**Background**

We make farm aircraft and sell them through dealers. Growers with small or steep fields want a folding multirotor crop-sprayer drone that one person can take out in a pickup. We supply the flying craft. The dealer adds tank, pump, nozzles and battery to suit the crop, and does the repairs.

**Goals**

- Carry a 16 kg payload and a 6 kg battery, hovering on about 4,100 W at 44.4 V.
- Full thrust of at least twice the loaded weight.
- If one rotor stops, enough lift to set the loaded craft down.
- Bare craft no heavier than 15 kg.
- No more than 2.7 m across the turning rotors.
- Folded, it fits 1,300 × 1,300 × 750 mm. One person folds and opens it without tools.
- A clear platform of 250 × 170 mm for the dealer's equipment, with 190 mm free beneath it for a slung tank.
- Works cost below €1,500 without battery and spray gear.

**Constraints**

- 2,000 craft a year.
- Battery: 12 cells, up to 250 × 150 × 105 mm, with a QS10-S connector.
- The satellite antenna and compass are one bought unit, 52 mm across and 45 g. It must stand at least 120 mm from any motor supply lead and must not turn.
- Spray, dust and daily hosing, 0 to 40 °C.
- Level landings at twice the loaded weight. A 20 N knock by hand on the antenna.
- A dealer must be able to change a motor without soldering.
- We have machining, sheet-metal, welding and assembly shops. Regional suppliers offer castings, forgings, mouldings, rubber, extrusions, composites, pressings, springs and circuit boards. Our moulder's tools have slides at right angles only, and no unscrewing cores.

## Design

**Thirty-six kilograms in the air**

I allow 13.6 kg for the bare craft. With payload and battery that makes 35.6 kg, or 349 N. Twice that is 698 N of full thrust.

Four rotors would fit the span with larger, more efficient propellers, but a quadcopter that loses one rotor falls. With six I can throttle back the rotor opposite the dead one and land on the other four. So it is six, turning alternately, each lifting 58 N in hover.

Six rotors on a circle stand as far from each other as from the centre. A 762 mm propeller on an 824 mm radius leaves 62 mm between tips and spans 1,648 + 762 = 2,410 mm. An 864 mm propeller with the same gap would span 2,716 mm, which is over the limit.

For the blade I estimate 137 N a rotor at 3,840 rpm, so 822 N in all, or 2.4 times the weight. In hover the ideal power is about 425 W a rotor. At 72 % rotor efficiency that is 590 W at the shaft, or 2.24 N m at some 2,510 rpm. With 84 % for motor and controller, six draw 4.2 kW, or 95 A.

A small geared motor would add a gearbox to keep clean, so I choose a flat outer-rotor motor driving directly. A bought stator and magnet set of 100 rpm/V gives 0.095 N m/A. Its 55 A limit yields 5.2 N m, about what full thrust takes. An 18 mm long stator is rated at 2.1 N m. It would save 0.6 kg and some cost, but even on that lighter craft it would run 5 % over until about 1.6 kg had been sprayed. I take one 22 mm long, stacked and wound to order. In proportion to its length it is rated at 2.57 N m, 14 % above the hover figure, so in hover its copper makes nearly a quarter less heat than at its rating. It must pass a heat test in the pod.

**Arms that fold sideways**

Folding the arms down is the obvious way, but an arm reaches 548 mm past its hinge and its axis stands 477 mm above the floor. It would need longer legs. I fold them sideways through 112°, round a 6 mm pin set 24 mm beside the tube's axis. The motor axes then lie 517 mm from the centre, and the lens tips 570 mm. Each folded tube snaps into a clip on its neighbour's hinge: a 33.6 mm throat on a 35 mm tube. The price is that the arms go one after another, each part of the way first.

An over-centre latch would be quicker, but it pulls on one side and needs adjusting as it wears. I use a ribbed sleeve that screws over a half shell on the fixed side and bears on a 20° cone on the folding side, drawing the butt faces together. Its 3 mm pitch holds by friction. It takes 13 turns to free. A sleeve that shakes loose could drop the craft, so each needs a catch freed by thumb. It has to hold the sleeve at whatever angle wear lets it stop, keep clear of the folding arm and stay shut when the arm shakes; its form, spring and seat are still to be worked out.

I size the arm for 170 N, a quarter above the expected thrust. At the hinge that is 170 × 0.489 = 83 N m. A 35 × 2 mm carbon tube has a section modulus of 1,620 mm³, so it sees 51 MPa. Spread over some 35 mm of butt face, the same moment pulls about 2.4 kN along one edge. Hand tightening gives far less preload, so the thread flanks carry it and the joint may open slightly. This is the part of the arm I trust least. It must pass repeated loading to 170 N on a rig before it flies.

The inner stub is an octagonal 6063 extrusion, 35 mm across flats, which cannot turn in its seat. Four inner ribs give the tapped holes 5 mm of metal; each rib adds about as much section as an M4 hole removes.

**A pod that lives in spray**

The controller sits in a die-cast box under the motor, in the downwash, with its transistors on a thermal pad. Four long M4 screws tie tube clamp, box and motor together. The motor's three-pole plug mates through a seal in the lid as the motor is set down, so a dealer solders nothing. The tube hides the screw heads, so the pod must first slide 64 mm off its tube; the leads have 80 mm of slack for that.

The rotor runs on a 12 mm shaft in two sealed 6001 bearings, 17 mm apart because the motor is flat. If one blade lifts 20 N more than the other, the 5.7 N m puts about 340 N on each bearing, against a static rating near 2.4 kN. Air drawn through the rotor cap brings spray with it, so every bay of the stator carrier has a 3 mm drain.

Carbon blades would be stiffer, but at 24,000 a year the cost aim decides for moulded glass-filled nylon. Each blade weighs about 60 g with its centre 168 mm from the shaft, so it pulls 0.06 × 0.168 × 402² = 1.6 kN. It turns on a steel bush between a pad on the rotor cap and a die-cast top plate, which share that pull. An O-ring gives the pivot friction.

**Hub, tray and legs**

Two carbon plates with tube clamps would make a light hub, but an open one with many pieces. A moulded nylon tub keeps spray off the electronics and costs less at 2,000 a year. Six sockets at 60° would need slides our moulder lacks, so the sockets are moulded first and the hub is moulded round them. The inner threads of the socket caps and the sleeves are turned afterwards. At the socket's mouth the arm brings 170 × 0.684 = 116 N m, which four M4 screws and the octagonal seat pass on. The canopy closes on a foam gasket, and the hub's floor has six drains.

The tray is 2 mm aluminium. Alone, with 220 N in the middle of its 310 mm span, it would see 135 MPa before counting its slots, and 317 MPa at full thrust, beyond 5052's yield of about 193. Two 10 mm square rails under it could take the load by themselves at 67 MPa, or 159 at full thrust. That is only 6 % under 6063-T6's minimum yield of 170, so the rails need a thicker wall if the measured thrust is higher than my estimate.

The legs are 18 × 1.5 mm tube, leaning 20°. A landing at twice the weight puts 175 N on each, 140 mm out from its seat: 24 N m. Even if all of that reached the bolt hole inside the seat, it would see about 120 MPa, half of 6061-T6's minimum yield of 240. The tray's clamps hold the legs by grip alone, but the legs spread toward the floor, so the tray would have to bend them inward to slide down.

The other pieces follow their numbers. Nylon mouldings serve for hinges, clips and the clamps on legs and mast, A380 die castings for motors, controller boxes and leg seats, an aluminium extrusion for the pod's clamp, and sawn tube for legs, skids and rails. Stubs and arm tubes bear on straight lands in their drafted seats, and the leg seats and tray clamps are drilled to size.

**Wiring, building, mending**

The battery feeds a heavy-copper board in the hub through a 180 A connector and 6 AWG leads. Each arm has its own XT90 plug there, so an arm comes off complete. Two 14 AWG leads and one signal lead run inside stub, hinge and tube, in waves that allow folding. The motor feeds have no fuses, since a blown one would stop a rotor. The flight controller, receiver and power module sit on a removable deck. The antenna stands on a carbon mast on one arm stub, with a dowel to stop it turning.

Assembly starts with hub, leg seats and power board. The arm stubs go in next and the finished outer arms onto them, then legs, tray and skids, then deck and canopy, then mast, and the blades last.

**Against the brief**

- Payload and 4,100 W hover: 4.2 kW by estimate, 3 % over. Closing that takes a rotor efficiency of 74 % instead of 72, or some 0.6 kg less mass. To be tested, with motor temperature the open point.
- Thrust: 2.4 times the weight by estimate; to be tested.
- One rotor out: four rotors lift 548 N against 349 N. They would run above their continuous rating, and yaw control is doubtful, so the flight controller must give up heading to stay level. To be tested.
- Bare mass: 13.6 kg by estimate; to be confirmed on the scales.
- Span: met, 2,410 mm.
- Folded size: met, within a 1,140 mm circle and 636 mm high.
- Folding by one person without tools: missed until the sleeves have their catches. No step needs a tool, though six sleeves at 13 turns are slow, but nothing but friction keeps them home.
- Platform: met on the tray itself, 298 mm clear between the clamps and 190 mm wide, with about 200 mm beneath. From 85 mm up, the battery plug's holder stands in over one corner.
- Battery: met. The straps close round 173 × 116 mm and the connector is a QS10-S. At 105 mm above the tray the leaning legs stand 131 mm from the middle, and the collar of the plug's holder 127 mm, which leaves 258 mm for the 250 mm length. With the tray 20 mm higher and the plug on its leg's near side it would be only about 230 mm. The pack goes in from the side away from the plug.
- Antenna: distance met, 140 mm from the arm's leads. The dowel and the bonded joints keep it from turning. A 20 N knock puts 52 MPa in the mast's rod; its nylon clamp is to be tested.
- Spray, dust, hosing and 0 to 40 °C: to be tested.
- Landing: legs sized; the hub's floor is to be tested. A hard landing on one skid doubles the load, which by the harsh sum above brings the legs' bolt holes to their yield; how much really reaches them is still to be worked out.
- Motor change without soldering: met.
- Cost: not costed; the suppliers' prices have yet to be gathered and added up. Moulded hub and blades, die-cast pods and the bought stator set serve it.

**Loose sleeves, untried hinges, warm motors**

The model that follows has no catches on its sleeves yet. They, the hinge's test on the rig and the motors' heat test hold up its release, and the catches and hinge test even its first flight.

design.py (build123d, millimetres) builds the pieces and their assembly, and ends with product, the parts list, where each made piece names the folder of its shop programs. Its other words: bodies: what moves as one, the first standing still; joins: how the copies of a body hold; joints: a tree, each at 0 in the pose drawn; stops: copies that meet at the end of a range; cables: drawn only; order: each copy with the way it comes from, and how far; show: about six seconds of the product at work; in_place: wound, tied or threaded where it sits; carries: the load of its use; yearly: how many are made in a year; spec: the ratings, loads, sizes and flows of such a product; drives: what moves each axis; tools: tool points with their payload; balances: it walks, flies, swims or balances. Part 1 of 3:

FILE: design.py
"""Six-rotor folding crop-sprayer drone, without tank and battery. The nose faces -y."""
from functools import cache
from math import cos, pi, radians, sin, sqrt, tan

from build123d import *


# ---------------------------------------------------------------- layout
ARM_Z = 477  # arm axes above the floor
MOTOR_R = 824
ARM_ANGLES = (240, 300, 0, 60, 120, 180)  # arms 1 to 6; odd rotors turn anticlockwise
ROTOR_ANGLES = (-26, 41, 78, -22, 50, 86)  # pivot line of each propeller from +x
BLADE_SWINGS = ((5, -4), (-9, 7), (9, -6), (0, 0), (-12, 14), (-4, 2))

# ---------------------------------------------------------------- hub: heights from the arm axes
HUB_FACE, HUB_FACE_HALF, HUB_NOTCH = 144, 31, (116, 55)
HUB_BOTTOM, HUB_FLOOR, HUB_RIM, HUB_WALL = -37, -34, 29, 3.2
SOCKET_AF, SOCKET_INNER, SOCKET_NOSE, SOCKET_END, CRADLE = 44, 88, 140, 155.5, 3
RING_WALL, RING_HALF, RING_TOP = 3.6, 22, 26.5  # the inner wall that ties the sockets together
CAP_THREAD, CAP_PITCH, CAP_RELIEF, NOSE_BORE = 45, 1.5, 3, 39.2
CAP_D, CAP_L, CAP_FLANGE, CAP_R, CAP_RIBS = 50, 15.5, 2, 144.5, 40
SEAL_T, SEAL_GAP = 3, 2.5
STUB_SCREW_R, DECK_SCREW_R, BOSS_TOP = (98, 124), 109, 27
CANOPY_SCREW_R, CANOPY_SEAT, CANOPY_WALL, SKIRT_Z = 136.5, 35.8, 2.5, 25.5
GASKET_T, GASKET_GAP, GASKET_EDGES = 2, 1.35, (0.7, 3)
WING_DOME, FLANK_DOME, SHOULDER_DOME, SPINE_DOME = (0, 52, 650), (0, 65, 330), (15, 78, 255), (0, 80, 275)  # y, top, radius
FLANK_PLAN = [(88, -160), (117, -50), (112, 28), (97, 43), (62, 160)]
SHOULDER_PLAN = [(150, -190), (150, -26), (56, 20)]
TIER_Z, TIER_SLOPE, SPINE_HALF = 44, 32, 44
LENS_FOOT, LENS_HALF_FOOT, LENS_HALF_TOP = 2, 10, 17
HATCH_D, POST_R, POST_ANGLES, POST_RIB_TOP, STANDOFF_L, STANDOFF_STUD = 76, 46, (30, 150, 210, 330), -20, 40, 6
DRAIN_D, HUB_DRAINS, COVER_DRAINS = 3, [(x, y) for x in (-99, 99) for y in (-36, 36)] + [(0, -95), (0, 95)], [(-22, -16), (22, -16)]  # one in each bay of the floor
COVER_D, COVER_DEPTH, COVER_WALL = 106, 10, 2.5
MAIN_LEADS, MAIN_LEAD_D, MAIN_GROMMET = [(7, 2), (-3, 17)], 8.5, 12  # 6 AWG
CAMERA_Y, CAMERA_SCREW_X, ANTENNA_HOLE = -112, 21, (-112, 33)
DECK_W, DECK_L, DECK_T, DECK_CORNER = 128, 206, 2, 10
DECK_SLOT_X, DECK_SLOT_Y, DECK_HOLE_Y = 44, 50, -44
POWER_AF, BOARD_T, XT30_Y, MODULE_LEAD = 112, 1.6, -44, 2.5
POWER_Z = BOSS_TOP - STANDOFF_L - BOARD_T
XT90_R, XT90_W, XT90_H, XT90_L, XT90_GRIP = 58, 20.8, 10.3, 27, 14  # XT90PW: its mouth from the hub's axis, its shell, and what stands out of it of the plug
XT90_PITCH, XT90_PIN, XT90_HOLE, MAIN_HOLE = 10.9, 24.6, 3.8, 5.8  # its contacts lie XT90_PIN behind the mouth
XT90_TAB_PITCH, XT90_TAB, XT90_SLOT = 18.9, 15.2, (1.4, 0.6)  # its two anchor tabs, XT90_TAB behind the mouth
PLUG_GRIP = 0.03  # how tight the sprung contacts of a plug are

# ---------------------------------------------------------------- arms: x from the hinge pin
STUB_AF, STUB_WALL, STUB_START, STUB_FIT = 35, 2, 92, 0.2
STUB_RIB, STUB_RIB_W, STUB_LAND = 5, 7, 4  # wall and width of the four inner ribs that take the screws; half width of the lands in its seats
HINGE_R, PIN_Y, FOLD = 335, -24, 112
BASE_AF, BASE_START, STUB_STOP, BASE_SCREW_X = 41, -60, -18, (-50, -25)
FORK_IN, FORK_OUT, FORK_R, BARREL_D, PIN_D = 16.1, 24, 8.5, 13, 6
LOCK_THREAD, LOCK_PITCH, LOCK_DEPTH, LOCK_FLANK, LOCK_TURNS = 45, 3, 1, 30, 13  # a shallow thread, which leaves the prong a wall of 3.8
LOCK_X, LOCK_PLAY, LOCK_RELIEF, SOCKET_RELIEF = 16, 0.12, 4, 0.5  # the first groove; play on each flank; the sleeve's run-out; how far the socket's flanks stand back
PRONG_END, CONE_X, CONE_ANGLE, NOSE_D, NOSE_END, BUTT_PLAY = 38, 43, 20, 40, 66, 0.02
SLEEVE_X, SLEEVE_L, SLEEVE_D, SLEEVE_RIB_D = 10, 54, 50, 51.6
BARREL_GROOVES, BARREL_GROOVE_W, BARREL_GROOVE_D, SPOT_FACE = (-6, 0, 6), 2.6, 10.6, 0.6
TUBE_D, TUBE_WALL, TUBE_X, TUBE_L, TUBE_SCREW_X = 35, 2, 3, 510, (18, 32)
TUBE_SCREW_TOP, STRIP_W, STRIP_T, STRIP_END = 21.2, 10, 4, 6  # the heads lie under the sleeve's thread; the nut strip inside the tube
CLIP_AT, CLIP_IN, CLIP_OUT, CLIP_HALF, CLIP_WALL, CLIP_THROAT = (-6, 29), 15, 19.5, 8, 3, 33.6
CLIP_ANGLE = 150 - FOLD  # square to the neighbour's folded tube
CLIP_REACH = HINGE_R * sin(radians(FOLD)) - PIN_Y * (1 - cos(radians(FOLD))) - (HINGE_R + CLIP_AT[0]) * cos(radians(CLIP_ANGLE)) - CLIP_AT[1] * sin(radians(CLIP_ANGLE))
SLACK_X, SLACK_WAVE, SLACK_H, SLACK_BENDS = 65, 70, 11, 12  # the leads lie in waves in the tube
FIT, CORE_DRAFT = 0.1, 0.6  # play of a tube in its socket; taper of long cores

# ---------------------------------------------------------------- pods: from the motor axis and the tube axis
CLAMP_D, CLAMP_HALF, CLAMP_SEAT, CLAMP_TOP, CLAMP_FLANGE = 41, 40, 15.5, 19.5, 22
EAR_X, EAR_HALF, EAR_Z, EAR_FOOT, SLIT, DRIVER_WAY = (-31, 24), 6, -32, 21, 2, 7.5
PINCH_X, PINCH_Z, RIVET_X, LENS_SCREW_X = (-26, -3.5, 19), -26, (-8, 8), 36
EAR_BLEND, EAR_NOTCH_W, EAR_NOTCH = 3.5, 12, 1.5
EAR_NOTCH_X = [(a + b) / 2 for a, b in zip(PINCH_X, PINCH_X[1:])]
MOTOR_SCREWS = [(x, y) for x in (-20, 20) for y in (-18, 18)]
WINDOW_X, WINDOW_L, WINDOW_W = 30.5, 10, 18
BOX_X, BOX_HALF, BOX_CORNER, BOX_FLOOR, BOX_TOP, BOX_WALL = (-72, 40), 23, 4, 21.5, 37.5, 2.2
BOX_STEP, BOX_STEP_H = 0.7, 3
FLUTES, FLUTE_PITCH, FLUTE_ANGLE, FLUTE_L, FLUTE_W, FLUTE_DEEP = 21, 4.2, 40, 18, 1.2, 0.4  # slanted cooling grooves in the box's sides
LID_UNDER, LID_TOP, HOOD_X, HOOD_TOP, LID_SEAT, LID_SCREWS = 38.3, 41, -47, 50, 44.5, [(-66, -16.5), (-66, 16.5)]
SLEEVE_BOSS_D, LID_STOP_D = 10.4, 7.4  # round each motor screw the lid stops on the box, and the gasket rings the stop
STOP_HOLE, STOP_WEB, STOP_MOUTH = LID_STOP_D + 0.1, 2, 4  # the gasket's ring opens outward, so that the screw's hole drains
ESC_X, ESC_HALF, ESC_Z = (-62.4, 36), 19, 27
ESC_SCREWS = [(x, y) for x in (-36, 31) for y in (-15.6, 15.6)]
FET_X, BRIDGE_W, BRIDGE_L, PHASE_X, PHASE_PITCH = (-43.6, -28.4), 8.4, 25, -36, 8.7
PHASE_POLES, PHASE_HOLE = [(PHASE_X, k * PHASE_PITCH) for k in (-1, 0, 1)], 2.2
PHASE_W, PHASE_L, PHASE_PIN, PHASE_PIN_L, PHASE_MATE, PHASE_TOP, PHASE_SEAL = 5.6, 23, 3.5, 6, 36, 44, 1.2  # the motor's plug, its socket, and the wall of their seal
INLET_X, INLET_Y, SIGNAL_X, LAMP_X, LAMP_LEAD = 29.5, 6, 28, 33.5, 1.5
PH_SOCKET, PH_PITCH, PH_GRIP = (5.9, 4.5, 6), 2, 2  # JST PH, two poles
MOTOR_D, RING_Z, RING_H, RING_BORE = 90, 48, 24, 86.4
STATOR_D, STATOR_BORE, STATOR_H, SLOTS, POLES = 81, 62, 22, 36, 40
SHAFT_D, BEARING_D, BEARING_W, BEARING_Z = 12, 28, 8, (46, 63)  # 6001 bearings
JOURNAL_D, BEARING_SEAT_D = SHAFT_D - 0.01, BEARING_D - 0.02  # g5 and N7: unbalance turns with the shaft, so the outer rings are the tight ones
SPACER_BORE, CARRIER_LIP, SHAFT_HEAD, SHAFT_TAP, SHAFT_HOLE, RETAINER_T = 24, 1.8, 16, 10, 13, 2
VENT_TOP, CAP_RIM, CAP_TOP, PAD_TOP, VANES, VANE_W = 77, 79.5, 83, 85, 16, 7
PAD_D, BAR_X, BAR_TOP = 22.4, 15, 84.5
PIVOT_X, PLATE_TOP, PLATE_BLOCK, PLATE_SEAT = 33, 100, 88, 91
PLATE_SCREWS = [(x, y) for x in (-9.5, 9.5) for y in (-9.5, 9.5)]
EYE_D, EYE_T, BUSH_D, BUSH_BORE, WASHER_T = 25, 8, 8, 5.1, 0.5
BLADE_PLAY, O_RING_BORE, O_RING_CORD, GROOVE = 0.2, 14, 2.5, 1.8  # an O-ring, squeezed by a fifth, gives each pivot its friction
PLATE_Z, GROOVE_R = PAD_TOP + 2 * WASHER_T + EYE_T + BLADE_PLAY, (O_RING_BORE + O_RING_CORD) / 2
BLADE_CAMBER = 0.06  # of the chord: about 64 N a rotor at 2,630 rpm and 137 N at 3,840
BLADE_STOW, BLADE_LEAD, BLADE_LAG = 90, 106, 96.5  # a blade swings forward to the plate and back to the rotor cap
# 30 x 11 inch blade: x from the pivot, leading edge, trailing edge, pitch angle, thickness, rise
BLADE = [(6, 10, -10, 0, 6, 0), (15, 10.5, -10.5, 1, 6, 0), (27, 12, -14.5, 9, 5.6, 0), (43, 15.5, -24.5, 17, 5, 0), (62, 19, -36, 20, 4.6, 0), (85, 21, -41, 19.5, 4.4, 0),
         (115, 21, -39, 16.5, 4.2, 0), (155, 19.5, -35, 13.5, 3.8, 0.3), (200, 17, -30, 11, 3.4, 0.8), (245, 14.5, -25.5, 9.3, 2.9, 1.4), (285, 11.5, -21.5, 8.1, 2.5, 2),
         (315, 8, -18.5, 7.3, 2.1, 2.5), (336, 3, -16.5, 6.9, 1.7, 2.8), (348, -4, -15, 6.6, 1.4, 3)]
LAMP_L, LAMP_WALL, LAMP_BOARD_D, LAMP_BOARD_Z, LAMP_POST, LAMP_LUG_R = 19, 2, 26, 8, 9, 11
LAMP_FACETS, LAMP_EYE_D = 16, 15

# ---------------------------------------------------------------- landing gear and mast: heights from the floor
LEG_D, LEG_WALL, LEG_LEAN, LEG_Y, LEG_L = 18, 1.5, 20, 67, 445
SKID_X, SKID_Z, SKID_L, FOOT_D, FOOT_L, FOOT_END = 252, 13, 496, 26, 62, 4
SEAT_T, SEAT_L, SEAT_D, SEAT_WASHER_T, LEG_BOLT = 6.5, 46, 24, 1, 32
SEAT_SCREWS = [(x, side * y) for x, y in ((-13.5, 11.5), (-1, 14.5)) for side in (-1, 1)]
TEE_D, TEE_HALF, TEE_H, TEE_EAR, SPLIT = 24, 21, 45, 5.5, 0.3
TEE_SCREWS, TEE_BOLTS = [(-16.5, 39), (16.5, 39)], [(0, 0), (0, 20)]  # ears; bolts through skid and leg
TRAY_Z, TRAY_T, TRAY_L, TRAY_W, TRAY_CORNER = 214, 2, 331, 190, 6  # low enough for a pack 250 long and 105 high between the leaning legs
RAIL, RAIL_WALL, RAIL_L = 10, 1.5, 329
COLLAR_D, COLLAR_H, COLLAR_EAR, COLLAR_BOLT, TRAY_BOLT = 25, 28, 5.5, 16.5, -24
STRAP_X, STRAP_Y, STRAP_W, STRAP_T = (-45, 65), 52, 20, 1.5
# A strap's slack above the tray, as (y, z, bend radius): 500 long, enough for a pack 173 wide and 116 high
STRAP_SLACK = [(STRAP_Y, 4, 3), (92, 1, 5), (92, 15, 5), (40, 6, 60), (-28, 1, 5), (-26, 15, 5), (68, 18, 11), (62, 50, 18), (-30, 26, 80), (-92, 16, 6), (-91, 1, 5), (-STRAP_Y, 4, 3)]
HOLDER_Z, HOLDER_H, PLUG_AT, PLUG_SIZE, PLUG_PITCH = 330, 22, (-7, 20.5), (34, 16, 40), 17  # on the leg's far side, clear of the pack
MAST_R, MAST_STRAP, MAST_EAR, MAST_SCREW_Y, MAST_PAD = 202, 14, 5, 26, 23  # the mast's heights are from the arm axis
MAST_PEG_X, MAST_PEG_D, MAST_PEG_L, MAST_PEG_Z = 4.3, 2, 6, 20.5  # a dowel keeps the mast, and so the compass, from turning
MAST_FOOT_D, MAST_FOOT_TOP, MAST_ROD_D, MAST_ROD_Z, ANTENNA_Z, ANTENNA_D, ANTENNA_H = 13, 75, 8, (50, 139), 142, 52, 17

X, Y, Z = Vector(1, 0, 0), Vector(0, 1, 0), Vector(0, 0, 1)
ADD, CUT, KEEP = Mode.ADD, Mode.SUBTRACT, Mode.INTERSECT
LEG_DOWN = Vector(sin(radians(LEG_LEAN)), 0, -cos(radians(LEG_LEAN)))
LEG_OUT = Vector(cos(radians(LEG_LEAN)), 0, sin(radians(LEG_LEAN)))


def lean(height, degrees):
    return height * tan(radians(degrees))


def polar(r, degrees):
    return r * cos(radians(degrees)), r * sin(radians(degrees))


def leg_x(z):
    return SKID_X - lean(z - SKID_Z, LEG_LEAN)


# ---------------------------------------------------------------- sketches and features
def level(z):
    return Plane.XY.offset(z)


def station(x):
    return Plane.YZ.offset(x)


def polygon(points, plane=Plane.XY, corner=0):
    area = sum(a[0] * b[1] - a[1] * b[0] for a, b in zip(points, points[1:] + points[:1]))
    with BuildSketch(plane) as sketch:
        Polygon(*(points if area > 0 else points[::-1]), align=None)
        if corner:
            fillet(sketch.vertices(), corner)
    return sketch.sketch


def oblong(x0, x1, y0, y1, plane=Plane.XY, corner=0, less=0):
    """A rectangle with round corners, drawn in by `less` all round."""
    return polygon([(x0 + less, y0 + less), (x1 - less, y0 + less), (x1 - less, y1 - less), (x0 + less, y1 - less)], plane, corner and corner - less)


def inset(points, by):
    """An anticlockwise outline with each side moved inward."""
    moved = []
    for a, b, c in zip(points[-1:] + points[:-1], points, points[1:] + points[:1]):
        m, n = (Vector(p[1] - q[1], q[0] - p[0]).normalized() for p, q in ((a, b), (b, c)))
        shift = (m + n) * (by / (1 + m.dot(n)))
        moved.append((b[0] + shift.X, b[1] + shift.Y))
    return moved


def both_sides(half):
    return half + [(-x, y) for x, y in half[::-1]]


def octagon(across):
    return [polar(across / 2 / cos(pi / 8), 22.5 + 45 * k) for k in range(8)]


def stub_seat(mouth, floor):
    """Cuts a seat for a stub: its corners have draft, and a straight land on each flat bears on the stub."""
    def section(x, relief, land, more=0):
        a = (STUB_AF + STUB_FIT) / 2 + more
        end = lean(a + relief, 22.5) - 0.7
        side = [(a + relief, -end), (a + relief, -land - 0.8), (a, -land), (a, land), (a + relief, land + 0.8), (a + relief, end)]
        return polygon([tuple(Vector(p).rotate(Axis.Z, 45 * k))[:2] for k in range(8) for p in side], station(x))

    way, relief = (1 if floor > mouth else -1), 0.12 + lean(abs(floor - mouth), CORE_DRAFT)
    loft([section(mouth, 0.1, STUB_LAND - 0.1, relief - 0.08), section(mouth + way * 1.2, relief, STUB_LAND), section(floor, 0.12, STUB_LAND + 0.6)], ruled=True, mode=CUT)


def tapered(points, *steps, mode=ADD):
    """A prism through (z, inset) steps."""
    loft([polygon(inset(points, by), level(z)) for z, by in steps], ruled=True, mode=mode)


def pad(x0, x1, y0, y1, z0, z1, corner=0, draft=1, mode=ADD):
    """A block that narrows from z0 to z1."""
    loft([oblong(x0, x1, y0, y1, level(z0), corner), oblong(x0, x1, y0, y1, level(z1), corner, lean(abs(z1 - z0), draft))], ruled=True, mode=mode)


def block(x0, x1, y0, y1, z0, z1, corner=0, mode=ADD):
    extrude(oblong(x0, x1, y0, y1, level(z0), corner), z1 - z0, mode=mode)


def boss(at, way, d, length, draft=0, mode=ADD):
    """A round that starts d across and narrows along its way."""
    plane = Plane(origin=at, z_dir=way)
    add(Solid.make_cone(d / 2, d / 2 - lean(length, draft), length, plane) if draft else Solid.make_cylinder(d / 2, length, plane), mode=mode)


def bore(at, way, d, length, draft=0):
    boss(at, way, d, length, draft, CUT)


def turned(profile, mode=ADD):
    """Revolves (radius, z) points about z."""
    revolve(polygon(profile, Plane.XZ), Axis.Z, mode=mode)


def turned_x(profile, mode=ADD):
    """Revolves (x, radius) points about x."""
    revolve(polygon(profile), Axis.X, mode=mode)


def fluted(root, crest, pitch, ribs, z):
    """A ring of trapezoid grip ribs that stand at the given multiples of pitch."""
    return polygon([polar(r, (k + f) * pitch) for k in ribs for r, f in ((root, -0.4), (crest, -0.18), (crest, 0.18), (root, 0.4))], level(z))


# ---------------------------------------------------------------- hub
def hub_outline():
    corner = lambda t: (HUB_FACE * cos(pi / 3) - t * sin(pi / 3), HUB_FACE * sin(pi / 3) + t * cos(pi / 3))
    quarter = [(HUB_FACE, HUB_FACE_HALF), HUB_NOTCH, corner(-HUB_FACE_HALF), corner(HUB_FACE_HALF)]
    return both_sides([(x, -y) for x, y in quarter[::-1]] + quarter)


TAIL_Y = hub_outline()[7][1]
POSTS = [polar(POST_R, a) for a in POST_ANGLES]
DECK_ANGLES = (60, 120, 240, 300)
DECK_SCREWS = [polar(DECK_SCREW_R, a) for a in DECK_ANGLES]
CAMERA_SCREWS = [(x, CAMERA_Y) for x in (-CAMERA_SCREW_X, CAMERA_SCREW_X)]
CORNERS = [(1, 1), (1, -1), (-1, -1), (-1, 1)]
SEAT_X = leg_x(ARM_Z + HUB_BOTTOM)


def lens_outline(more=0):
    return inset(both_sides([(LENS_HALF_FOOT, LENS_FOOT), (LENS_HALF_TOP, HUB_RIM)]), -more)


def drafted_octagon(across):
    """An octagon whose upright sides lean in from its middle."""
    corners, more = octagon(across), lean(lean(across / 2, 22.5), 1.5)
    return [(across / 2 + more, 0), *corners[:4], (-across / 2 - more, 0), *corners[4:]]


@cache
def socket_body():
    """The outside of an arm socket: an octagon, which keys it in the hub, a threaded nose, and bosses for canopy and deck."""
    r, half = CAP_THREAD / 2, SOCKET_AF / 2
    with BuildPart() as socket:
        extrude(polygon(drafted_octagon(SOCKET_AF), station(SOCKET_INNER)), SOCKET_NOSE - SOCKET_INNER)
        turned_x([(SOCKET_NOSE, 0), (SOCKET_NOSE, r), (SOCKET_END - 0.8, r), (SOCKET_END, r - 0.8), (SOCKET_END, 0)])
        pad(CANOPY_SCREW_R - 4.5, SOCKET_NOSE - 0.2, -4.5, 4.5, half - 1.5, BOSS_TOP, 2)
        boss((DECK_SCREW_R, 0, half - 1.5), Z, 8.4, BOSS_TOP - half + 1.5, 1)
    return socket.part


def make_arm_socket():  # the hub's sockets are moulded first and it is moulded round them, as the shop's moulds have no slides at 60 degrees
    with BuildPart() as socket:
        add(socket_body())
        stub_seat(SOCKET_NOSE, STUB_START)
        bore((SOCKET_NOSE, 0, 0), X, NOSE_BORE, SOCKET_END - SOCKET_NOSE, -CORE_DRAFT)  # the nose stands clear of the stub, and carries only the cap
        bore((STUB_START, 0, 0), -X, 27, STUB_START - SOCKET_INNER, 1)
        for x in STUB_SCREW_R:
            bore((x, 0, -SOCKET_AF), Z, 4.5, 2 * SOCKET_AF)
        for x in (CANOPY_SCREW_R, DECK_SCREW_R):
            bore((x, 0, BOSS_TOP), -Z, 4, 6.5)
    return socket.part


def cradle():
    """Wraps one arm socket from the inner wall to the outer, and stands on the hub's floor."""
    half, across = SOCKET_AF / 2 + CRADLE, SOCKET_AF + 2 * CRADLE
    outline = both_sides([(half + 1.3, HUB_FLOOR - 0.5), *octagon(across)[:2]])
    with BuildPart() as bed:
        loft([polygon(outline, station(SOCKET_INNER + 1.5)), polygon(outline, station(HUB_FACE - 2.5))])
        pad(SOCKET_INNER - 1.2, SOCKET_INNER + 3, -half - 0.6, half + 0.6, HUB_FLOOR - 0.5, 0)  # a ledge takes the socket's inner end
        extrude(polygon(drafted_octagon(SOCKET_AF - 4), station(SOCKET_INNER)), 2, both=True, mode=CUT)
        for x in STUB_SCREW_R:
            bore((x, 0, half - CRADLE - 1), Z, 9, CRADLE + 2, -3)
    return bed.part


def cradle_coring():
    half = SOCKET_AF / 2
    with BuildPart() as room:
        pad(SOCKET_INNER + 3.2, SOCKET_NOSE - 1.5, -half - 0.4, half + 0.4, HUB_BOTTOM - 1, -9, 2.5)
    return room.part


def post_rib():
    with BuildPart() as rib:
        pad(POST_R + 3, SOCKET_INNER + 0.5, -1.3, 1.3, HUB_FLOOR - 0.5, POST_RIB_TOP)
    return rib.part


def ring_wall():
    plan = [tuple(Vector(SOCKET_INNER + 0.3 + RING_WALL, side * RING_HALF).rotate(Axis.Z, 60 * k))[:2] for k in range(6) for side in (-1, 1)]
    draft = lean(RING_TOP - HUB_FLOOR, CORE_DRAFT)
    with BuildPart() as wall:
        tapered(plan, (HUB_FLOOR - 0.5, 0), (RING_TOP, draft))
        tapered(plan, (HUB_FLOOR - 0.5, RING_WALL), (RING_TOP, RING_WALL - draft), mode=CUT)
    return wall.part


def tail_groove():
    with BuildPart() as groove:
        pad(-2.5, 2.5, TAIL_Y - 2.4, TAIL_Y + 3, HUB_BOTTOM, HUB_BOTTOM + 14, draft=2)
    return groove.part


def hub_moulding(socket):
    """The hub round six sockets of the given outside."""
    outline, bed, room, groove, rib = hub_outline(), cradle(), cradle_coring(), tail_groove(), post_rib()
    with BuildPart() as hub:
        tapered(outline, (HUB_BOTTOM, 3.6), (HUB_FLOOR, 0.9), (0, 0), (HUB_RIM, 0.5))
        tapered(outline, (HUB_FLOOR, 5), (HUB_FLOOR + 1, 4.2), (HUB_RIM, HUB_WALL), mode=CUT)
        extrude(polygon(lens_outline(), Plane.XZ.offset(-TAIL_Y - 1)), 6, mode=CUT)
        add(ring_wall())
        bore((0, 0, HUB_BOTTOM), Z, HATCH_D, 4, 1)
        pad(-14, 14, CAMERA_Y - 9, CAMERA_Y + 9, HUB_BOTTOM, HUB_FLOOR + 1, 3, mode=CUT)
        bore((*ANTENNA_HOLE, HUB_BOTTOM), Z, 7, 4)
        with Locations(*HUB_DRAINS):
            bore((0, 0, HUB_BOTTOM), Z, DRAIN_D, 4)
        with Locations(*[Rot(0, 0, angle) for angle in POST_ANGLES]):
            add(rib)
        with Locations(*POSTS):  # power board and deck above, bottom cover below
            boss((0, 0, HUB_FLOOR - 0.5), Z, 8.6, POWER_Z - HUB_FLOOR + 0.5, 1)
            bore((0, 0, POWER_Z), -Z, 4, 7)
            bore((0, 0, HUB_BOTTOM), Z, 2.4, 13.4)
        with Locations(*CAMERA_SCREWS):
            boss((0, 0, HUB_FLOOR - 0.5), Z, 6.8, 7.5, 1)
            bore((0, 0, HUB_BOTTOM), Z, 2.4, 7.8)
        with Locations(*[(sx * (SEAT_X + x), sy * LEG_Y + y) for sx, sy in CORNERS for x, y in SEAT_SCREWS]):
            bore((0, 0, HUB_BOTTOM), Z, 4.5, 4)
        with GridLocations(9, 0, 8, 1):
            add(groove, mode=CUT)
        with PolarLocations(0, 6):
            add(bed)
            add(room, mode=CUT)
            add(socket, mode=CUT)
    return hub.part


def make_hub_body():
    return hub_moulding(socket_body())


def dome(sizes, wall):
    y, top, radius = sizes
    with BuildPart() as cap:
        with Locations((0, y, top - radius)):
            Sphere(radius - wall, rotation=(0, 90, 0))
        block(-170, 170, -170, 170, 15, 90, mode=KEEP)
    return cap.part


def canopy_roof(wall):
    """Wings, flanks, shoulders and spine, drawn in by wall."""
    slope = lambda z: (z, lean(z - TIER_Z, TIER_SLOPE) + wall / cos(radians(TIER_SLOPE)))
    with BuildPart() as shoulders:
        add(dome(SHOULDER_DOME, wall))
        tapered(both_sides(SHOULDER_PLAN), slope(20), slope(85), mode=KEEP)
    with BuildPart() as spine:
        _, top, radius = SPINE_DOME
        edge = sqrt(radius**2 - SPINE_HALF**2) - wall * sqrt(2)
        revolve(polygon(both_sides([(SPINE_HALF + 30, top - radius), (SPINE_HALF + 30, top - radius + edge - 30), (SPINE_HALF - 10, top - radius + edge + 10)]), Plane.XZ).rotate(Axis((0, 0, top - radius), X), -60), Axis((0, 0, top - radius), X), 120)
        add(dome(SPINE_DOME, wall), mode=KEEP)
    with BuildPart() as roof:
        add([dome(FLANK_DOME, wall), shoulders.part])
        tapered(both_sides(FLANK_PLAN), slope(20), slope(85), mode=KEEP)
        add([dome(WING_DOME, wall), spine.part])
    return roof.part


def make_canopy():
    outline, ledge = hub_outline(), HUB_RIM + GASKET_GAP
    with BuildPart() as room:
        tapered(outline, (ledge - 1, 3.4), (90, 5.5))
        add(canopy_roof(CANOPY_WALL), mode=KEEP)
        tapered(outline, (SKIRT_Z, -0.1), (ledge, 0.1))
        with PolarLocations(CANOPY_SCREW_R, 6):
            bore((0, 0, BOSS_TOP), Z, 7, 14, -1)
    with BuildPart() as canopy:
        tapered(outline, (SKIRT_Z, -2.8), (90, 3))
        add(canopy_roof(0), mode=KEEP)
        add(room.part, mode=CUT)
        with PolarLocations(CANOPY_SCREW_R, 6):
            bore((0, 0, BOSS_TOP), Z, 3.4, 15)
            bore((0, 0, CANOPY_SEAT), Z, 6.2, 8, -2)
    return canopy.part


def make_canopy_gasket():  # closed-cell foam, squeezed by a third
    with BuildPart() as gasket:
        extrude(polygon(inset(hub_outline(), GASKET_EDGES[0])), GASKET_T)
        extrude(polygon(inset(hub_outline(), GASKET_EDGES[1])), GASKET_T, mode=CUT)
    return gasket.part


def make_tail_lens():
    """Lies flat, its face toward +z."""
    with BuildPart() as lens:
        extrude(polygon(lens_outline(-0.1)), 3.2)
        extrude(polygon(lens_outline(2.5)), -1.4)
        block(-30, 30, HUB_RIM - 0.1, 40, -2, 4, mode=CUT)
    return lens.part


def make_bottom_cover():
    r, w, deep = COVER_D / 2, COVER_WALL, -COVER_DEPTH
    with BuildPart() as cover:
        turned([(0, deep), (34, deep), (40.5, -w), (r - 0.5, -w), (r, 0), (39.3, 0), (32.8, deep + w), (0, deep + w)])
        with Locations(*POSTS):
            bore((0, 0, 0), -Z, 3.4, w)
        with Locations(*MAIN_LEADS):
            bore((0, 0, deep), Z, MAIN_GROMMET, w)
        with Locations(*COVER_DRAINS):
            bore((0, 0, deep), Z, DRAIN_D, w)
    return cover.part


def make_camera_blank():
    with BuildPart() as blank:
        pad(-27, 27, -14, 14, 0, -COVER_WALL, 5, 5)
        pad(-13.7, 13.7, -8.7, 8.7, 0, 1.5, 3, 3)
        for side in (-1, 1):
            bore((side * CAMERA_SCREW_X, 0, 0), -Z, 3.4, COVER_WALL)
    return blank.part


DECK_WAYS = [((sx * DECK_SLOT_X - 8, sx * DECK_SLOT_X + 8, sy * DECK_SLOT_Y - 18, sy * DECK_SLOT_Y + 18), 6) for sx, sy in CORNERS] + [((-12, 12, DECK_HOLE_Y - 5, DECK_HOLE_Y + 5), 4)]


def make_deck():
    with BuildPart() as deck:
        block(-DECK_W / 2, DECK_W / 2, -DECK_L / 2, DECK_L / 2, 0, DECK_T, DECK_CORNER)
        with Locations(*DECK_SCREWS, *POSTS):  # four standoffs carry it beside the flight controller
            bore((0, 0, 0), Z, 3.4, DECK_T)
        for sides, corner in DECK_WAYS:  # for the leads
            block(*sides, 0, DECK_T, corner, CUT)
    return deck.part


POWER_PLAN = [polar(POWER_AF / sqrt(3), 30 + 60 * k) for k in range(6)]
XT90_PINS = [[tuple(Vector(XT90_R - XT90_PIN, side * XT90_PITCH / 2).rotate(Axis.Z, angle))[:2] for side in (1, -1)] for angle in ARM_ANGLES]  # minus, on the chamfered side, then plus
XT90_TABS = [Rot(0, 0, angle) * Pos(XT90_R - XT90_TAB, side * XT90_TAB_PITCH / 2) for angle in ARM_ANGLES for side in (1, -1)]


def make_power_board():
    with BuildPart() as board:
        extrude(polygon(POWER_PLAN), BOARD_T)
        for places, d in ((POSTS, 3.2), (sum(XT90_PINS, []), XT90_HOLE), (MAIN_LEADS, MAIN_HOLE)):
            with Locations(*places):
                bore((0, 0, 0), Z, d, BOARD_T)
        with BuildSketch(), Locations(*XT90_TABS):
            SlotOverall(*XT90_SLOT)
        extrude(amount=BOARD_T, mode=CUT)
    return board.part


def cap_moulding():
    r, cored = CAP_D / 2, CAP_THREAD / 2 - 1.1
    with BuildPart() as cap:
        loft([fluted(r - 0.5, r + 0.2, 360 / CAP_RIBS, range(CAP_RIBS), 0), fluted(r - 0.85, r - 0.15, 360 / CAP_RIBS, range(CAP_RIBS), CAP_L - 4)], ruled=True)
        turned([(0, 0), (r - 0.6, 0), (r - 0.95, CAP_L - 4), (r - 1, CAP_L - 1), (r - 1.8, CAP_L), (0, CAP_L)])
        turned([(0, 0), (cored + lean(CAP_L, 1), 0), (cored, CAP_L - CAP_FLANGE), (19.3, CAP_L - CAP_FLANGE), (19.3, CAP_L), (0, CAP_L)], CUT)
    return cap.part


def inner_thread(d, length, relief):
    """Cuts a thread that ends in a relief; it is turned after moulding, as the shop's moulds have no unscrewing cores."""
    turned([(0, 0), (d / 2 + 0.4, 0), (d / 2, 0.4), (d / 2, length - relief), (d / 2 + 0.1, length - relief), (d / 2 + 0.1, length), (0, length)], CUT)


def make_root_cap():
    with BuildPart() as cap:
        add(cap_moulding())
        inner_thread(CAP_THREAD, CAP_L - CAP_FLANGE, CAP_RELIEF)
    return cap.part


def make_root_seal():
    with BuildPart() as seal:
        boss((0, 0, 0), Z, CAP_THREAD - 1.8, SEAL_T)
        extrude(polygon(octagon(STUB_AF - 0.8), corner=1.5), SEAL_T, mode=CUT)
    return seal.part


# ---------------------------------------------------------------- arms
STUB_L = HINGE_R + STUB_STOP - STUB_START
STUB_HOLES = [(x - STUB_START, way, 4) for x in STUB_SCREW_R for way in (Z, -Z)] + [(HINGE_R + x - STUB_START, way, 3) for x in BASE_SCREW_X for way in (Z, -Z, Y, -Y)]


def make_stub():
    with BuildPart() as stub:
        extrude(polygon(octagon(STUB_AF), Plane.YZ, 2.5), STUB_L)
        with BuildSketch(Plane.YZ) as hollow:
            add(polygon(octagon(STUB_AF - 2 * STUB_WALL)))
            with PolarLocations(STUB_AF / 2 - STUB_RIB, 4):
                Rectangle(STUB_RIB, STUB_RIB_W, align=(Align.MIN, Align.CENTER), mode=CUT)
            fillet(hollow.vertices(), 1)
        extrude(amount=STUB_L, mode=CUT)
        for x, way, d in STUB_HOLES:
            bore((x, 0, 0), way, d, STUB_AF)
    return stub.part


def fork_lug():
    """The upper cheek of the hinge's fork, with its fan of pockets, and the upper lug for the clip."""
    with BuildSketch(level(FORK_IN)) as plan:
        Polygon((0, PIN_Y), (0, -4), (-19, -4), (-19, PIN_Y - 3), (-6, PIN_Y - FORK_R), (0, PIN_Y - FORK_R), align=None)
        with Locations((0, PIN_Y)):
            Circle(FORK_R)
    with BuildPart() as lug:
        extrude(plan.sketch, FORK_OUT - FORK_IN, taper=1.5)
        for fan in ([(-2, -17), (-2, -6), (-9.5, -6), (-4, -17.6)], [(-5.6, -18.6), (-11.7, -6), (-17, -6), (-17, -11.5)], [(-6.8, -20.2), (-17, -13.7), (-17, -19.5), (-7.2, -22.2)], [(-7.2, -24), (-17, -21.5), (-17, -25.7), (-7.2, -29.7)],
                    [(-5.8, -27.2), (-5.8, -30.4), (-2.4, -31), (-2.4, -29.2)]):
            tapered(fan, (FORK_OUT - 5, 0.1), (FORK_OUT, 0), mode=CUT)
        pad(CLIP_AT[0] - 6.5, CLIP_AT[0] + 6, 6, CLIP_AT[1] + 6.5, CLIP_IN, CLIP_OUT, 5.5, 1.5)
        pad(CLIP_AT[0] - 4, CLIP_AT[0] + 3.5, 9.8, 18, CLIP_OUT, CLIP_IN + 1.8, 1.5, 3, CUT)
    return lug.part


LOCK_ROOT = LOCK_THREAD / 2 - LOCK_DEPTH
PRONG_SLOPE = lean(PRONG_END, CORE_DRAFT)


def thread_way(r0, r1, back, front, turns):
    """A groove of the lock thread about z, from radius r0 at its mouth to r1 at its floor; back and front: how far each flank is cut away."""
    def half(r):
        return LOCK_PITCH / 4 + lean(r - LOCK_ROOT - LOCK_DEPTH / 2, LOCK_FLANK) * (1 if r0 > r1 else -1)

    section = polygon([(r0, -half(r0) - back), (r0, half(r0) + front), (r1, half(r1) + front), (r1, -half(r1) - back)], Plane.XZ)
    with BuildPart() as groove:
        sweep(section, Edge.make_helix(LOCK_PITCH, turns * LOCK_PITCH, LOCK_THREAD / 2), is_frenet=True)
    return groove.part


def half_groove(relief=0):
    """Half a turn of the outer thread's groove, on the +y side of x; it passes -z at x = 0."""
    over = 0.03
    groove = thread_way(LOCK_THREAD / 2 + 0.05, LOCK_ROOT, 0, relief, 0.5 + 2 * over)
    return groove.rotate(Axis.Z, -360 * over).translate(Z * -over * LOCK_PITCH).rotate(Axis.Y, 90)


def make_hinge_base():
    thread, groove, seat = LOCK_THREAD / 2, half_groove(), (TUBE_D + FIT) / 2
    with BuildPart() as prong:  # its root, which is bent most, has no grooves
        turned_x([(0, seat), (0, thread), (PRONG_END - 1.2, thread), (PRONG_END, thread - 1.2), (PRONG_END, seat + PRONG_SLOPE)])
        with Locations(*[(x, 0) for x in range(LOCK_X, PRONG_END + 1, LOCK_PITCH)]):
            add(groove, mode=CUT)
        extrude(polygon([(0, FIT), (PRONG_END, FIT + PRONG_SLOPE), (PRONG_END, 30), (0, 30)], level(-30)), 60, mode=KEEP)
    with BuildPart() as collar:  # leads the prong's root into the body
        turned_x([(-11, 0), (-11, BASE_AF / 2 - 0.5), (0, thread), (0, 0)])
        block(-11, 0, -5, BASE_AF / 2 - 1, -30, 30, mode=KEEP)
    with BuildPart() as base:
        extrude(polygon(octagon(BASE_AF), station(BASE_START)), -BASE_START)
        loft([polygon(octagon(BASE_AF + more), station(BASE_START + x)) for x, more in ((0, 1.6), (3, 1.6), (4, 0))], ruled=True)
        lug = fork_lug()
        add([collar.part, prong.part, lug, lug.mirror(Plane.XY)])
        for side in (-1, 1):  # round between the screws
            boss((sum(BASE_SCREW_X) / 2, 0, side * BASE_AF / 2), Z * side, 12, 0.8, 20)
            for z in (2.5, 7, 11.5):  # ribs under the fork
                extrude(polygon([(-19, -12), (-19, -22), (-9, -23.5), (-9, -12)], level(side * z - 0.9)), 1.8)
        bore((0, PIN_Y, -FORK_IN), Z, BARREL_D + 1, 2 * FORK_IN)
        stub_seat(BASE_START, STUB_STOP)
        loft([polygon(octagon(across), station(x)) for x, across in ((STUB_STOP, 32.4), (0, 32))], ruled=True, mode=CUT)
        bore((0, PIN_Y, -30), Z, PIN_D + FIT, 60)
        bore((*CLIP_AT, -30), Z, 4.2, 60)
        with Locations(*[(x, 0) for x in BASE_SCREW_X]):
            for way in (Y, Z, -Y, -Z):
                bore((0, 0, 0), way, 3.4, 25)
                bore(way * (BASE_AF / 2 - SPOT_FACE), way, 7, SPOT_FACE, -20)
    return base.part


CONE_END = CONE_X + (LOCK_ROOT - NOSE_D / 2) / tan(radians(CONE_ANGLE))
TUBE_LANDS, TUBE_LAND_W = 6, 3  # centre the tube in its drafted bore, and keep a gap for the epoxy


def open_half():
    """What the socket leaves to the prong, whose edges it meets."""
    edge = lambda x: (x, FIT - BUTT_PLAY + lean(x, CORE_DRAFT))
    return [edge(-10), edge(PRONG_END + 0.3), (PRONG_END + 0.8, LOCK_THREAD / 2 + 5), (-10, LOCK_THREAD / 2 + 5)]


def socket_moulding():
    thread, seat, groove = LOCK_THREAD / 2 - FIT, (TUBE_D + FIT) / 2, half_groove(SOCKET_RELIEF).rotate(Axis.X, 180)
    mouth = seat + 0.05 + lean(NOSE_END - TUBE_X, CORE_DRAFT)
    with BuildPart() as hollow:
        turned_x([(TUBE_X, 0), (TUBE_X, seat + 0.05), (NOSE_END, mouth), (NOSE_END, 0)])
        for k in range(TUBE_LANDS):
            land = polygon([(TUBE_X, seat), (NOSE_END - 2, seat), (NOSE_END, mouth), (NOSE_END, mouth + 1), (TUBE_X, mouth + 1)], level(-TUBE_LAND_W / 2))
            extrude(land.rotate(Axis.X, 360 * k / TUBE_LANDS), TUBE_LAND_W, mode=CUT)
    with BuildPart() as socket:  # the sleeve bears on the cone; the half thread only keeps it when it is slack
        turned_x([(BUTT_PLAY, 0), (BUTT_PLAY, LOCK_ROOT + 0.05), (SLEEVE_X + 2, LOCK_ROOT + 0.05), (SLEEVE_X + 3, thread), (PRONG_END - 1.2, thread), (PRONG_END - 0.2, LOCK_ROOT - 0.05),
                  (CONE_X + 0.05 / tan(radians(CONE_ANGLE)), LOCK_ROOT - 0.05), (CONE_END, NOSE_D / 2), (NOSE_END - 0.6, NOSE_D / 2), (NOSE_END, NOSE_D / 2 - 0.6), (NOSE_END, 0)])
        with Locations(*[(x - LOCK_PITCH / 2, 0) for x in range(LOCK_X - LOCK_PITCH, PRONG_END + LOCK_PITCH, LOCK_PITCH)]):
            add(groove, mode=CUT)
        extrude(polygon(open_half(), level(-30)), 60, mode=CUT)
        for way in (Z, -Z):
            boss((0, PIN_Y, 0), way, BARREL_D, FORK_IN - FIT, 1)
        extrude(polygon([(BUTT_PLAY, -FORK_IN + FIT), (5.4, -FORK_IN + FIT), (5.8, 0), (5.4, FORK_IN - FIT), (BUTT_PLAY, FORK_IN - FIT)], Plane.XZ.offset(10)), -PIN_Y - 10)
        with Locations(*[(0, PIN_Y, z) for z in BARREL_GROOVES]):
            add(barrel_groove(), mode=CUT)
        bore((0, 0, 0), X, 2 * (seat - TUBE_WALL), TUBE_X)
        add(hollow.part, mode=CUT)
        for way in (Z, -Z):
            bore((0, PIN_Y, 0), way, PIN_D - 0.4, FORK_IN, -CORE_DRAFT)
    return socket.part


@cache
def barrel_groove():
    r, half = BARREL_GROOVE_D / 2, BARREL_GROOVE_W / 2
    with BuildPart() as groove:
        revolve(polygon([(r, 0.3 - half), (BARREL_D / 2 + 0.2, -half), (BARREL_D / 2 + 0.2, half), (r, half - 0.3)], Plane.XZ).rotate(Axis.Z, 180), Axis.Z, 180)
    return groove.part


TUBE_SINK = 6.9 + LOCK_THREAD - 2 * TUBE_SCREW_TOP


def make_hinge_socket():
    thread = LOCK_THREAD / 2
    with BuildPart() as socket:
        add(socket_moulding())
        bore((0, PIN_Y, -30), Z, PIN_D, 60)
        for x in TUBE_SCREW_X:
            bore((x, 0, 0), -Y, 3.4, 25)
            bore((x, -thread - 0.2, 0), Y, TUBE_SINK + 0.4, TUBE_SINK / 2 - 1.3, 45)
    return socket.part


STRIP_X, STRIP_R = (TUBE_SCREW_X[0] - STRIP_END, TUBE_SCREW_X[1] + STRIP_END), TUBE_D / 2 - TUBE_WALL - FIT / 2


def make_nut_strip():
    with BuildPart() as strip:
        boss((STRIP_X[0], 0, 0), X, 2 * STRIP_R, STRIP_X[1] - STRIP_X[0])
        block(*STRIP_X, -TUBE_D, STRIP_T - STRIP_R, -STRIP_W / 2, STRIP_W / 2, mode=KEEP)
        for x in TUBE_SCREW_X:
            bore((x, 0, 0), -Y, 3, TUBE_D)
    return strip.part


PIN_NECK, PIN_TIP, PIN_KEY, PIN_SOCKET = 1.4 - 2 * FORK_OUT, -8 - 2 * FORK_OUT, 4, 2.2


def pin_profile(thread):
    shank = PIN_D / 2 - 0.05
    return [(0, 3), (4.2, 3), (5, 2.2), (5, 0), (shank, 0), (shank, PIN_NECK + 0.9), (2.5, PIN_NECK), (thread, PIN_NECK - 0.5), (thread, PIN_TIP + 0.5), (2, PIN_TIP), (0, PIN_TIP)]


def make_hinge_pin():
    """Its head bears at z = 0."""
    with BuildPart() as pin:
        turned(pin_profile(2.5))
        socket_key(3, PIN_KEY, PIN_SOCKET)
    return pin.part


SLEEVE_MINOR, SLEEVE_MAJOR, SLEEVE_NECK = LOCK_ROOT + LOCK_PLAY, LOCK_THREAD / 2 + LOCK_PLAY, NOSE_D / 2 + 0.15
SLEEVE_LEAD = LOCK_X - SLEEVE_X  # the plain mouth that lies over the prong's root, and leaves 1 mm to take up wear
SLEEVE_RELIEF = (PRONG_END - SLEEVE_X, PRONG_END - SLEEVE_X + LOCK_RELIEF)
SLEEVE_GROOVE = LOCK_X + LOCK_PITCH * 3 / 4 + LOCK_PLAY - BUTT_PLAY - SLEEVE_X  # where its groove passes +x: the outer flanks of its thread pull on the prong's


def cone_z(r):
    """Where the sleeve's seat has that radius."""
    return CONE_X - SLEEVE_X + (LOCK_ROOT - r) / tan(radians(CONE_ANGLE))


SLEEVE_BORE = [(SLEEVE_MAJOR + 0.4, 0), (SLEEVE_MAJOR + 0.05, 0.35), (SLEEVE_MAJOR + 0.05, SLEEVE_LEAD + 0.5), (SLEEVE_MINOR, SLEEVE_LEAD + 2), (SLEEVE_MINOR, cone_z(SLEEVE_MINOR)), (SLEEVE_NECK, cone_z(SLEEVE_NECK))]


def sleeve_moulding():
    r, shoulder, neck = SLEEVE_D / 2, cone_z(LOCK_ROOT), cone_z(SLEEVE_NECK)
    with BuildPart() as ribs:
        for first in (0, 15, 30):
            group = range(first, first + 10)
            loft([polygon([polar(radius - less, (k + f) * 8) for k in group for radius, f in ((r - 0.2, -0.4), (SLEEVE_RIB_D / 2, -0.18), (SLEEVE_RIB_D / 2, 0.18), (r - 0.2, 0.4))] + [(0, 0)], level(z))
                  for z, less in ((0, -0.2), (shoulder, 0.4))], ruled=True)
    with BuildPart() as sleeve:
        turned([(0, 0), (r + 0.3, 0), (r - 0.3, shoulder + 3), (SLEEVE_NECK + 2.6, shoulder + 9), (SLEEVE_NECK + 2.3, SLEEVE_L - 0.8), (SLEEVE_NECK + 1.5, SLEEVE_L), (0, SLEEVE_L)])
        add(ribs.part)
        turned([(0, 0), (LOCK_ROOT - 0.3 + lean(shoulder, CORE_DRAFT), 0), (LOCK_ROOT - 0.3, shoulder), (SLEEVE_NECK, neck - 0.8), (SLEEVE_NECK, neck), (SLEEVE_NECK + lean(SLEEVE_L - neck, CORE_DRAFT), SLEEVE_L), (0, SLEEVE_L)], CUT)
    return sleeve.part


def make_lock_sleeve():
    """Screws onto the prong, and its cone drives the socket against the base's butt face."""
    groove = thread_way(SLEEVE_MINOR - 0.05, SLEEVE_MAJOR, LOCK_PLAY, LOCK_PLAY, 1)
    with BuildPart() as sleeve:  # its bore is turned after moulding, as the shop's moulds have no unscrewing cores
        add(sleeve_moulding())
        turned([(0, 0), *SLEEVE_BORE, (0, SLEEVE_BORE[-1][1])], CUT)
        bore((0, 0, SLEEVE_RELIEF[0]), Z, 2 * SLEEVE_MAJOR + 0.1, LOCK_RELIEF)
        for turn in range(-2, round((SLEEVE_RELIEF[0] - SLEEVE_GROOVE) / LOCK_PITCH) + 1):
            add(groove.translate(Z * (SLEEVE_GROOVE + turn * LOCK_PITCH - LOCK_PITCH / 2)).rotate(Axis.Z, -180), mode=CUT)
    return sleeve.part

def make_arm_clip():
    """From its bolt along x to the cradle that catches the neighbour's folded tube; each lip springs 0.7 aside, at 0.9 % strain, to let it in."""
    seat, heel = TUBE_D / 2, (CLIP_AT[1] - BASE_AF / 2 - 0.02) / sin(radians(CLIP_ANGLE))
    back, high, throat = CLIP_REACH - seat, CLIP_IN - 0.8, CLIP_THROAT / 2
    catch = CLIP_REACH + sqrt(seat**2 - throat**2)
    with BuildPart() as half:
        extrude(polygon([(-heel - 2, -high), (back + 5, -high), (back + 5, high), (-heel - 2, high)], Plane.XZ), CLIP_HALF, taper=1.5)
        boss((CLIP_REACH, 0, 0), -Y, 2 * (seat + CLIP_WALL), CLIP_HALF, 1)
        for s in (-1, 1):  # lips with their lead-ins
            extrude(polygon([(CLIP_REACH, s * 15), (CLIP_REACH + 13, s * 18.5), (CLIP_REACH + 12.5, s * 21), (CLIP_REACH, s * 20.3)], Plane.XZ), CLIP_HALF, taper=1)
        bore((CLIP_REACH, 0, 0), -Y, TUBE_D + 0.04, CLIP_HALF, -1)
        extrude(polygon([(CLIP_REACH, -15), (catch, -throat), (CLIP_REACH + 13.5, -19), (CLIP_REACH + 25, -19), (CLIP_REACH + 25, 19), (CLIP_REACH + 13.5, 19), (catch, throat), (CLIP_REACH, 15)], Plane.XZ), CLIP_HALF, taper=-1, mode=CUT)
        pitch = (back - 3 - 7) / 4
        with BuildSketch(Plane.XZ.offset(CLIP_HALF)):  # grid of ribs
            with Locations((6 + 2 * pitch, 0)), GridLocations(pitch, 6.2, 4, 4):
                Rectangle(pitch - 1.8, 4.4)
            with Locations((4, 0)), GridLocations(0, 6.2, 1, 4):
                Rectangle(heel + 8, 4.4, align=(Align.MAX, Align.CENTER))
            for s in (-1, 1):
                add(polygon([(back - 3.1, s * 7.1), (back - 1.3, s * 7.1), (back + 1.2, s * 11.5), (back - 3.1, s * 11.5)]))
        extrude(amount=1.2 - CLIP_HALF, taper=1, mode=CUT)
    with BuildPart() as clip:
        add([half.part, half.part.mirror(Plane.XZ)])
        extrude(polygon([(-heel, 0), (-heel + lean(10, 90 - CLIP_ANGLE), -10), (100, -10), (100, 10), (-heel + lean(10, 90 - CLIP_ANGLE), 10)], level(-30)), 60, mode=KEEP)
        boss((0, 0, -CLIP_IN), Z, 10, 2 * CLIP_IN)
        Cylinder(2.1, 2 * CLIP_IN, rotation=(0, 0, 45), mode=CUT)
    return clip.part


# ---------------------------------------------------------------- pods
def clamp_section(plane=Plane.YZ):
    with BuildSketch(plane) as section:
        Circle(CLAMP_D / 2)
        with Locations((0, CLAMP_TOP)):
            Rectangle(CLAMP_D, 4, align=(Align.CENTER, Align.MIN), mode=CUT)
            RectangleRounded(2 * CLAMP_FLANGE, CLAMP_TOP - CLAMP_SEAT, 0.8, align=(Align.CENTER, Align.MAX))
        with Locations((0, EAR_Z)):
            RectangleRounded(2 * EAR_HALF, -EAR_Z, 1, align=(Align.CENTER, Align.MIN))
        fillet(section.vertices().filter_by_position(Axis.Y, -CLAMP_D / 2, -TUBE_D / 2), EAR_BLEND)
        Circle(TUBE_D / 2, mode=CUT)
    return section.sketch


def make_pod_clamp():
    with BuildPart() as clamp:
        extrude(clamp_section(), CLAMP_HALF, both=True)
        block(-CLAMP_HALF, EAR_X[0], -10, 10, EAR_Z, -EAR_FOOT, mode=CUT)
        block(EAR_X[1], CLAMP_HALF, -10, 10, EAR_Z, -EAR_FOOT, mode=CUT)
        for x in EAR_NOTCH_X:
            block(x - EAR_NOTCH_W / 2, x + EAR_NOTCH_W / 2, -10, 10, EAR_Z, EAR_Z + EAR_NOTCH, mode=CUT)
        block(-CLAMP_HALF, CLAMP_HALF, -SLIT / 2, SLIT / 2, EAR_Z, 0, mode=CUT)
        block(WINDOW_X - WINDOW_L / 2, WINDOW_X + WINDOW_L / 2, -WINDOW_W / 2, WINDOW_W / 2, 10, CLAMP_TOP, 3.5, CUT)
        with Locations(*MOTOR_SCREWS):  # the driver's way to each motor screw shows as a slot
            bore((0, 0, CLAMP_SEAT), -Z, DRIVER_WAY, 40)
            bore((0, 0, CLAMP_SEAT), Z, 4.5, 5)
        for x in PINCH_X:
            bore((x, 0, PINCH_Z), -Y, 4.5, EAR_HALF)
            bore((x, 0, PINCH_Z), Y, 4, EAR_HALF)
        for x, d in ((RIVET_X[0], 3), (RIVET_X[1], 3), (LENS_SCREW_X, 2.4)):
            bore((x, -CLAMP_D, 0), Y, d, 2 * CLAMP_D)
    return clamp.part


def box_plan(z, less):
    return oblong(*BOX_X, -BOX_HALF, BOX_HALF, level(z), BOX_CORNER, less)


SLEEVE_WAIST = (CLAMP_TOP + BOX_TOP) / 2


def box_casting(stock=0):
    floor, top, step = BOX_FLOOR, BOX_TOP + stock, CLAMP_TOP + BOX_STEP_H
    with BuildPart() as outside:
        for z0, z1, less in ((CLAMP_TOP, step, BOX_STEP), (step, top, 0)):
            loft([box_plan(z, lean(BOX_TOP - z, 1.5) + less) for z in (z0, z1)], ruled=True)
    with BuildPart() as flutes:
        with BuildSketch(Plane.XZ), Locations((sum(BOX_X) / 2, (step + BOX_TOP) / 2)), GridLocations(FLUTE_PITCH, 0, FLUTES, 1):
            SlotOverall(FLUTE_L, FLUTE_W, rotation=FLUTE_ANGLE)
        extrude(amount=BOX_HALF + 1, both=True)
        loft([box_plan(z, lean(BOX_TOP - z, 1.5) + FLUTE_DEEP) for z in (step, BOX_TOP)], mode=CUT)
    with BuildPart() as room:
        loft([box_plan(floor, BOX_WALL + 1.4), box_plan(floor + 0.8, BOX_WALL + lean(BOX_TOP - floor - 0.8, 2.2)), box_plan(top, BOX_WALL - lean(stock, 2.2))], ruled=True)
        for places, d, z in ((MOTOR_SCREWS, SLEEVE_BOSS_D, BOX_TOP), (LID_SCREWS, LID_STOP_D + 0.2, BOX_TOP), (ESC_SCREWS, 6, ESC_Z)):
            with Locations(*places):
                bore((0, 0, z + stock), -Z, d - lean(2 * stock, 2), z + stock - floor, -2)
        for x, y in ESC_SCREWS:
            pad(x - 2.4, x + 2.4, *sorted((y, y / abs(y) * BOX_HALF)), floor, ESC_Z - 1, draft=2, mode=CUT)
        for x, y in LID_SCREWS:
            pad(x - 2.4, x + 2.4, *sorted((y, y / abs(y) * BOX_HALF)), floor, BOX_TOP - 1, draft=2, mode=CUT)
            pad(BOX_X[0], x, *sorted((y / abs(y) * (abs(y) - 3), y / abs(y) * BOX_HALF)), floor, BOX_TOP - 0.5, draft=2, mode=CUT)
        for x in FET_X:  # heat bridges under the transistors
            pad(x - BRIDGE_W / 2, x + BRIDGE_W / 2, -BRIDGE_L / 2, BRIDGE_L / 2, floor, ESC_Z - 1, 1.5, 3, CUT)
    with BuildPart() as box:
        add(outside.part)
        add(flutes.part, mode=CUT)
        add(room.part, mode=CUT)
        for x in FET_X:
            pad(x - 2, x + 2, 2.2 - BRIDGE_L / 2, BRIDGE_L / 2 - 2.2, CLAMP_TOP, ESC_Z - 3, 1.5, 4, CUT)
        with Locations(*MOTOR_SCREWS):  # cored from both ends, and drilled to size
            bore((0, 0, CLAMP_TOP), Z, 4.2, SLEEVE_WAIST - CLAMP_TOP, 3.2)
            bore((0, 0, SLEEVE_WAIST), Z, 4.2 - lean(BOX_TOP - CLAMP_TOP, 3.2), top - SLEEVE_WAIST, -3.2)
        pad(WINDOW_X - WINDOW_L / 2, WINDOW_X + WINDOW_L / 2, -WINDOW_W / 2, WINDOW_W / 2, floor + 0.1, CLAMP_TOP, 3.5, 4, CUT)
    return box.part


def make_controller_box():
    with BuildPart() as box:
        add(box_casting())
        with Locations(*MOTOR_SCREWS):
            bore((0, 0, CLAMP_TOP), Z, 4.5, 20)
        with Locations(*LID_SCREWS):
            bore((0, 0, BOX_TOP), -Z, 3, 8)
            bore((0, 0, BOX_TOP), -Z, 2.5, 10)
        with Locations(*ESC_SCREWS):
            bore((0, 0, ESC_Z), -Z, 2.5, 4.5)
            bore((0, 0, ESC_Z), -Z, 2.05, 5.5)
    return box.part


def phase_plan(z, more=0):
    """The outline of the motor's plug, grown by `more`."""
    return oblong(PHASE_X - PHASE_W / 2, PHASE_X + PHASE_W / 2, -PHASE_L / 2, PHASE_L / 2, level(z), PHASE_W / 2 - 0.3, -more)


def lid_corner(x, y, reach, z0, z1, draft):
    """Cuts away a corner of the hood, to `reach` past its screw."""
    pad(x - 4 * reach, x + reach, *sorted((y / abs(y) * (abs(y) - reach), y / abs(y) * (abs(y) + 4 * reach))), z0, z1, reach - 0.3, draft, CUT)


def make_box_lid():
    with BuildPart() as hollow:
        pad(BOX_X[0] + 3.6, HOOD_X - 2.2, -BOX_HALF + 4.2, BOX_HALF - 4.2, LID_UNDER, HOOD_TOP - 2, 2, 3)
        for x, y in LID_SCREWS:
            lid_corner(x, y, 5.8, HOOD_TOP - 2, LID_UNDER, 3)
    with BuildPart() as lid:
        loft([box_plan(LID_UNDER, 0), box_plan(LID_TOP - 0.7, 0.1), box_plan(LID_TOP, 0.8)], ruled=True)
        loft([oblong(BOX_X[0] + 1, HOOD_X, -BOX_HALF + 1, BOX_HALF - 1, level(z), 3.5, less) for z, less in ((LID_TOP, 0), (HOOD_TOP - 2.5, 0.35), (HOOD_TOP, 2.4))], ruled=True)
        add(hollow.part, mode=CUT)
        with Locations(*MOTOR_SCREWS, *LID_SCREWS):  # it stops on the box's bosses, so the gasket is squeezed by a fifth
            boss((0, 0, LID_UNDER), -Z, LID_STOP_D, LID_UNDER - BOX_TOP, 3)
        turned([(11.3, LID_TOP), (BEARING_D / 2 - 0.1, LID_TOP), (BEARING_D / 2 - 0.35, BEARING_Z[0]), (11.7, BEARING_Z[0])])  # pilots the motor and holds its bearings
        bore((0, 0, LID_TOP), -Z, 14, 1, 5)  # clears the shaft's screw
        with Locations(*MOTOR_SCREWS):
            bore((0, 0, LID_TOP), -Z, 4.9, 4, 3)
        for x, y in LID_SCREWS:  # their seats are open at the side, so spray runs off
            lid_corner(x, y, 3.5, LID_SEAT, HOOD_TOP, -3)
            bore((x, y, BOX_TOP), Z, 4, LID_SEAT - BOX_TOP, 3)
        loft([phase_plan(LID_UNDER, PHASE_SEAL - 0.2), phase_plan(LID_TOP, PHASE_SEAL - 0.35)], ruled=True, mode=CUT)
    return lid.part
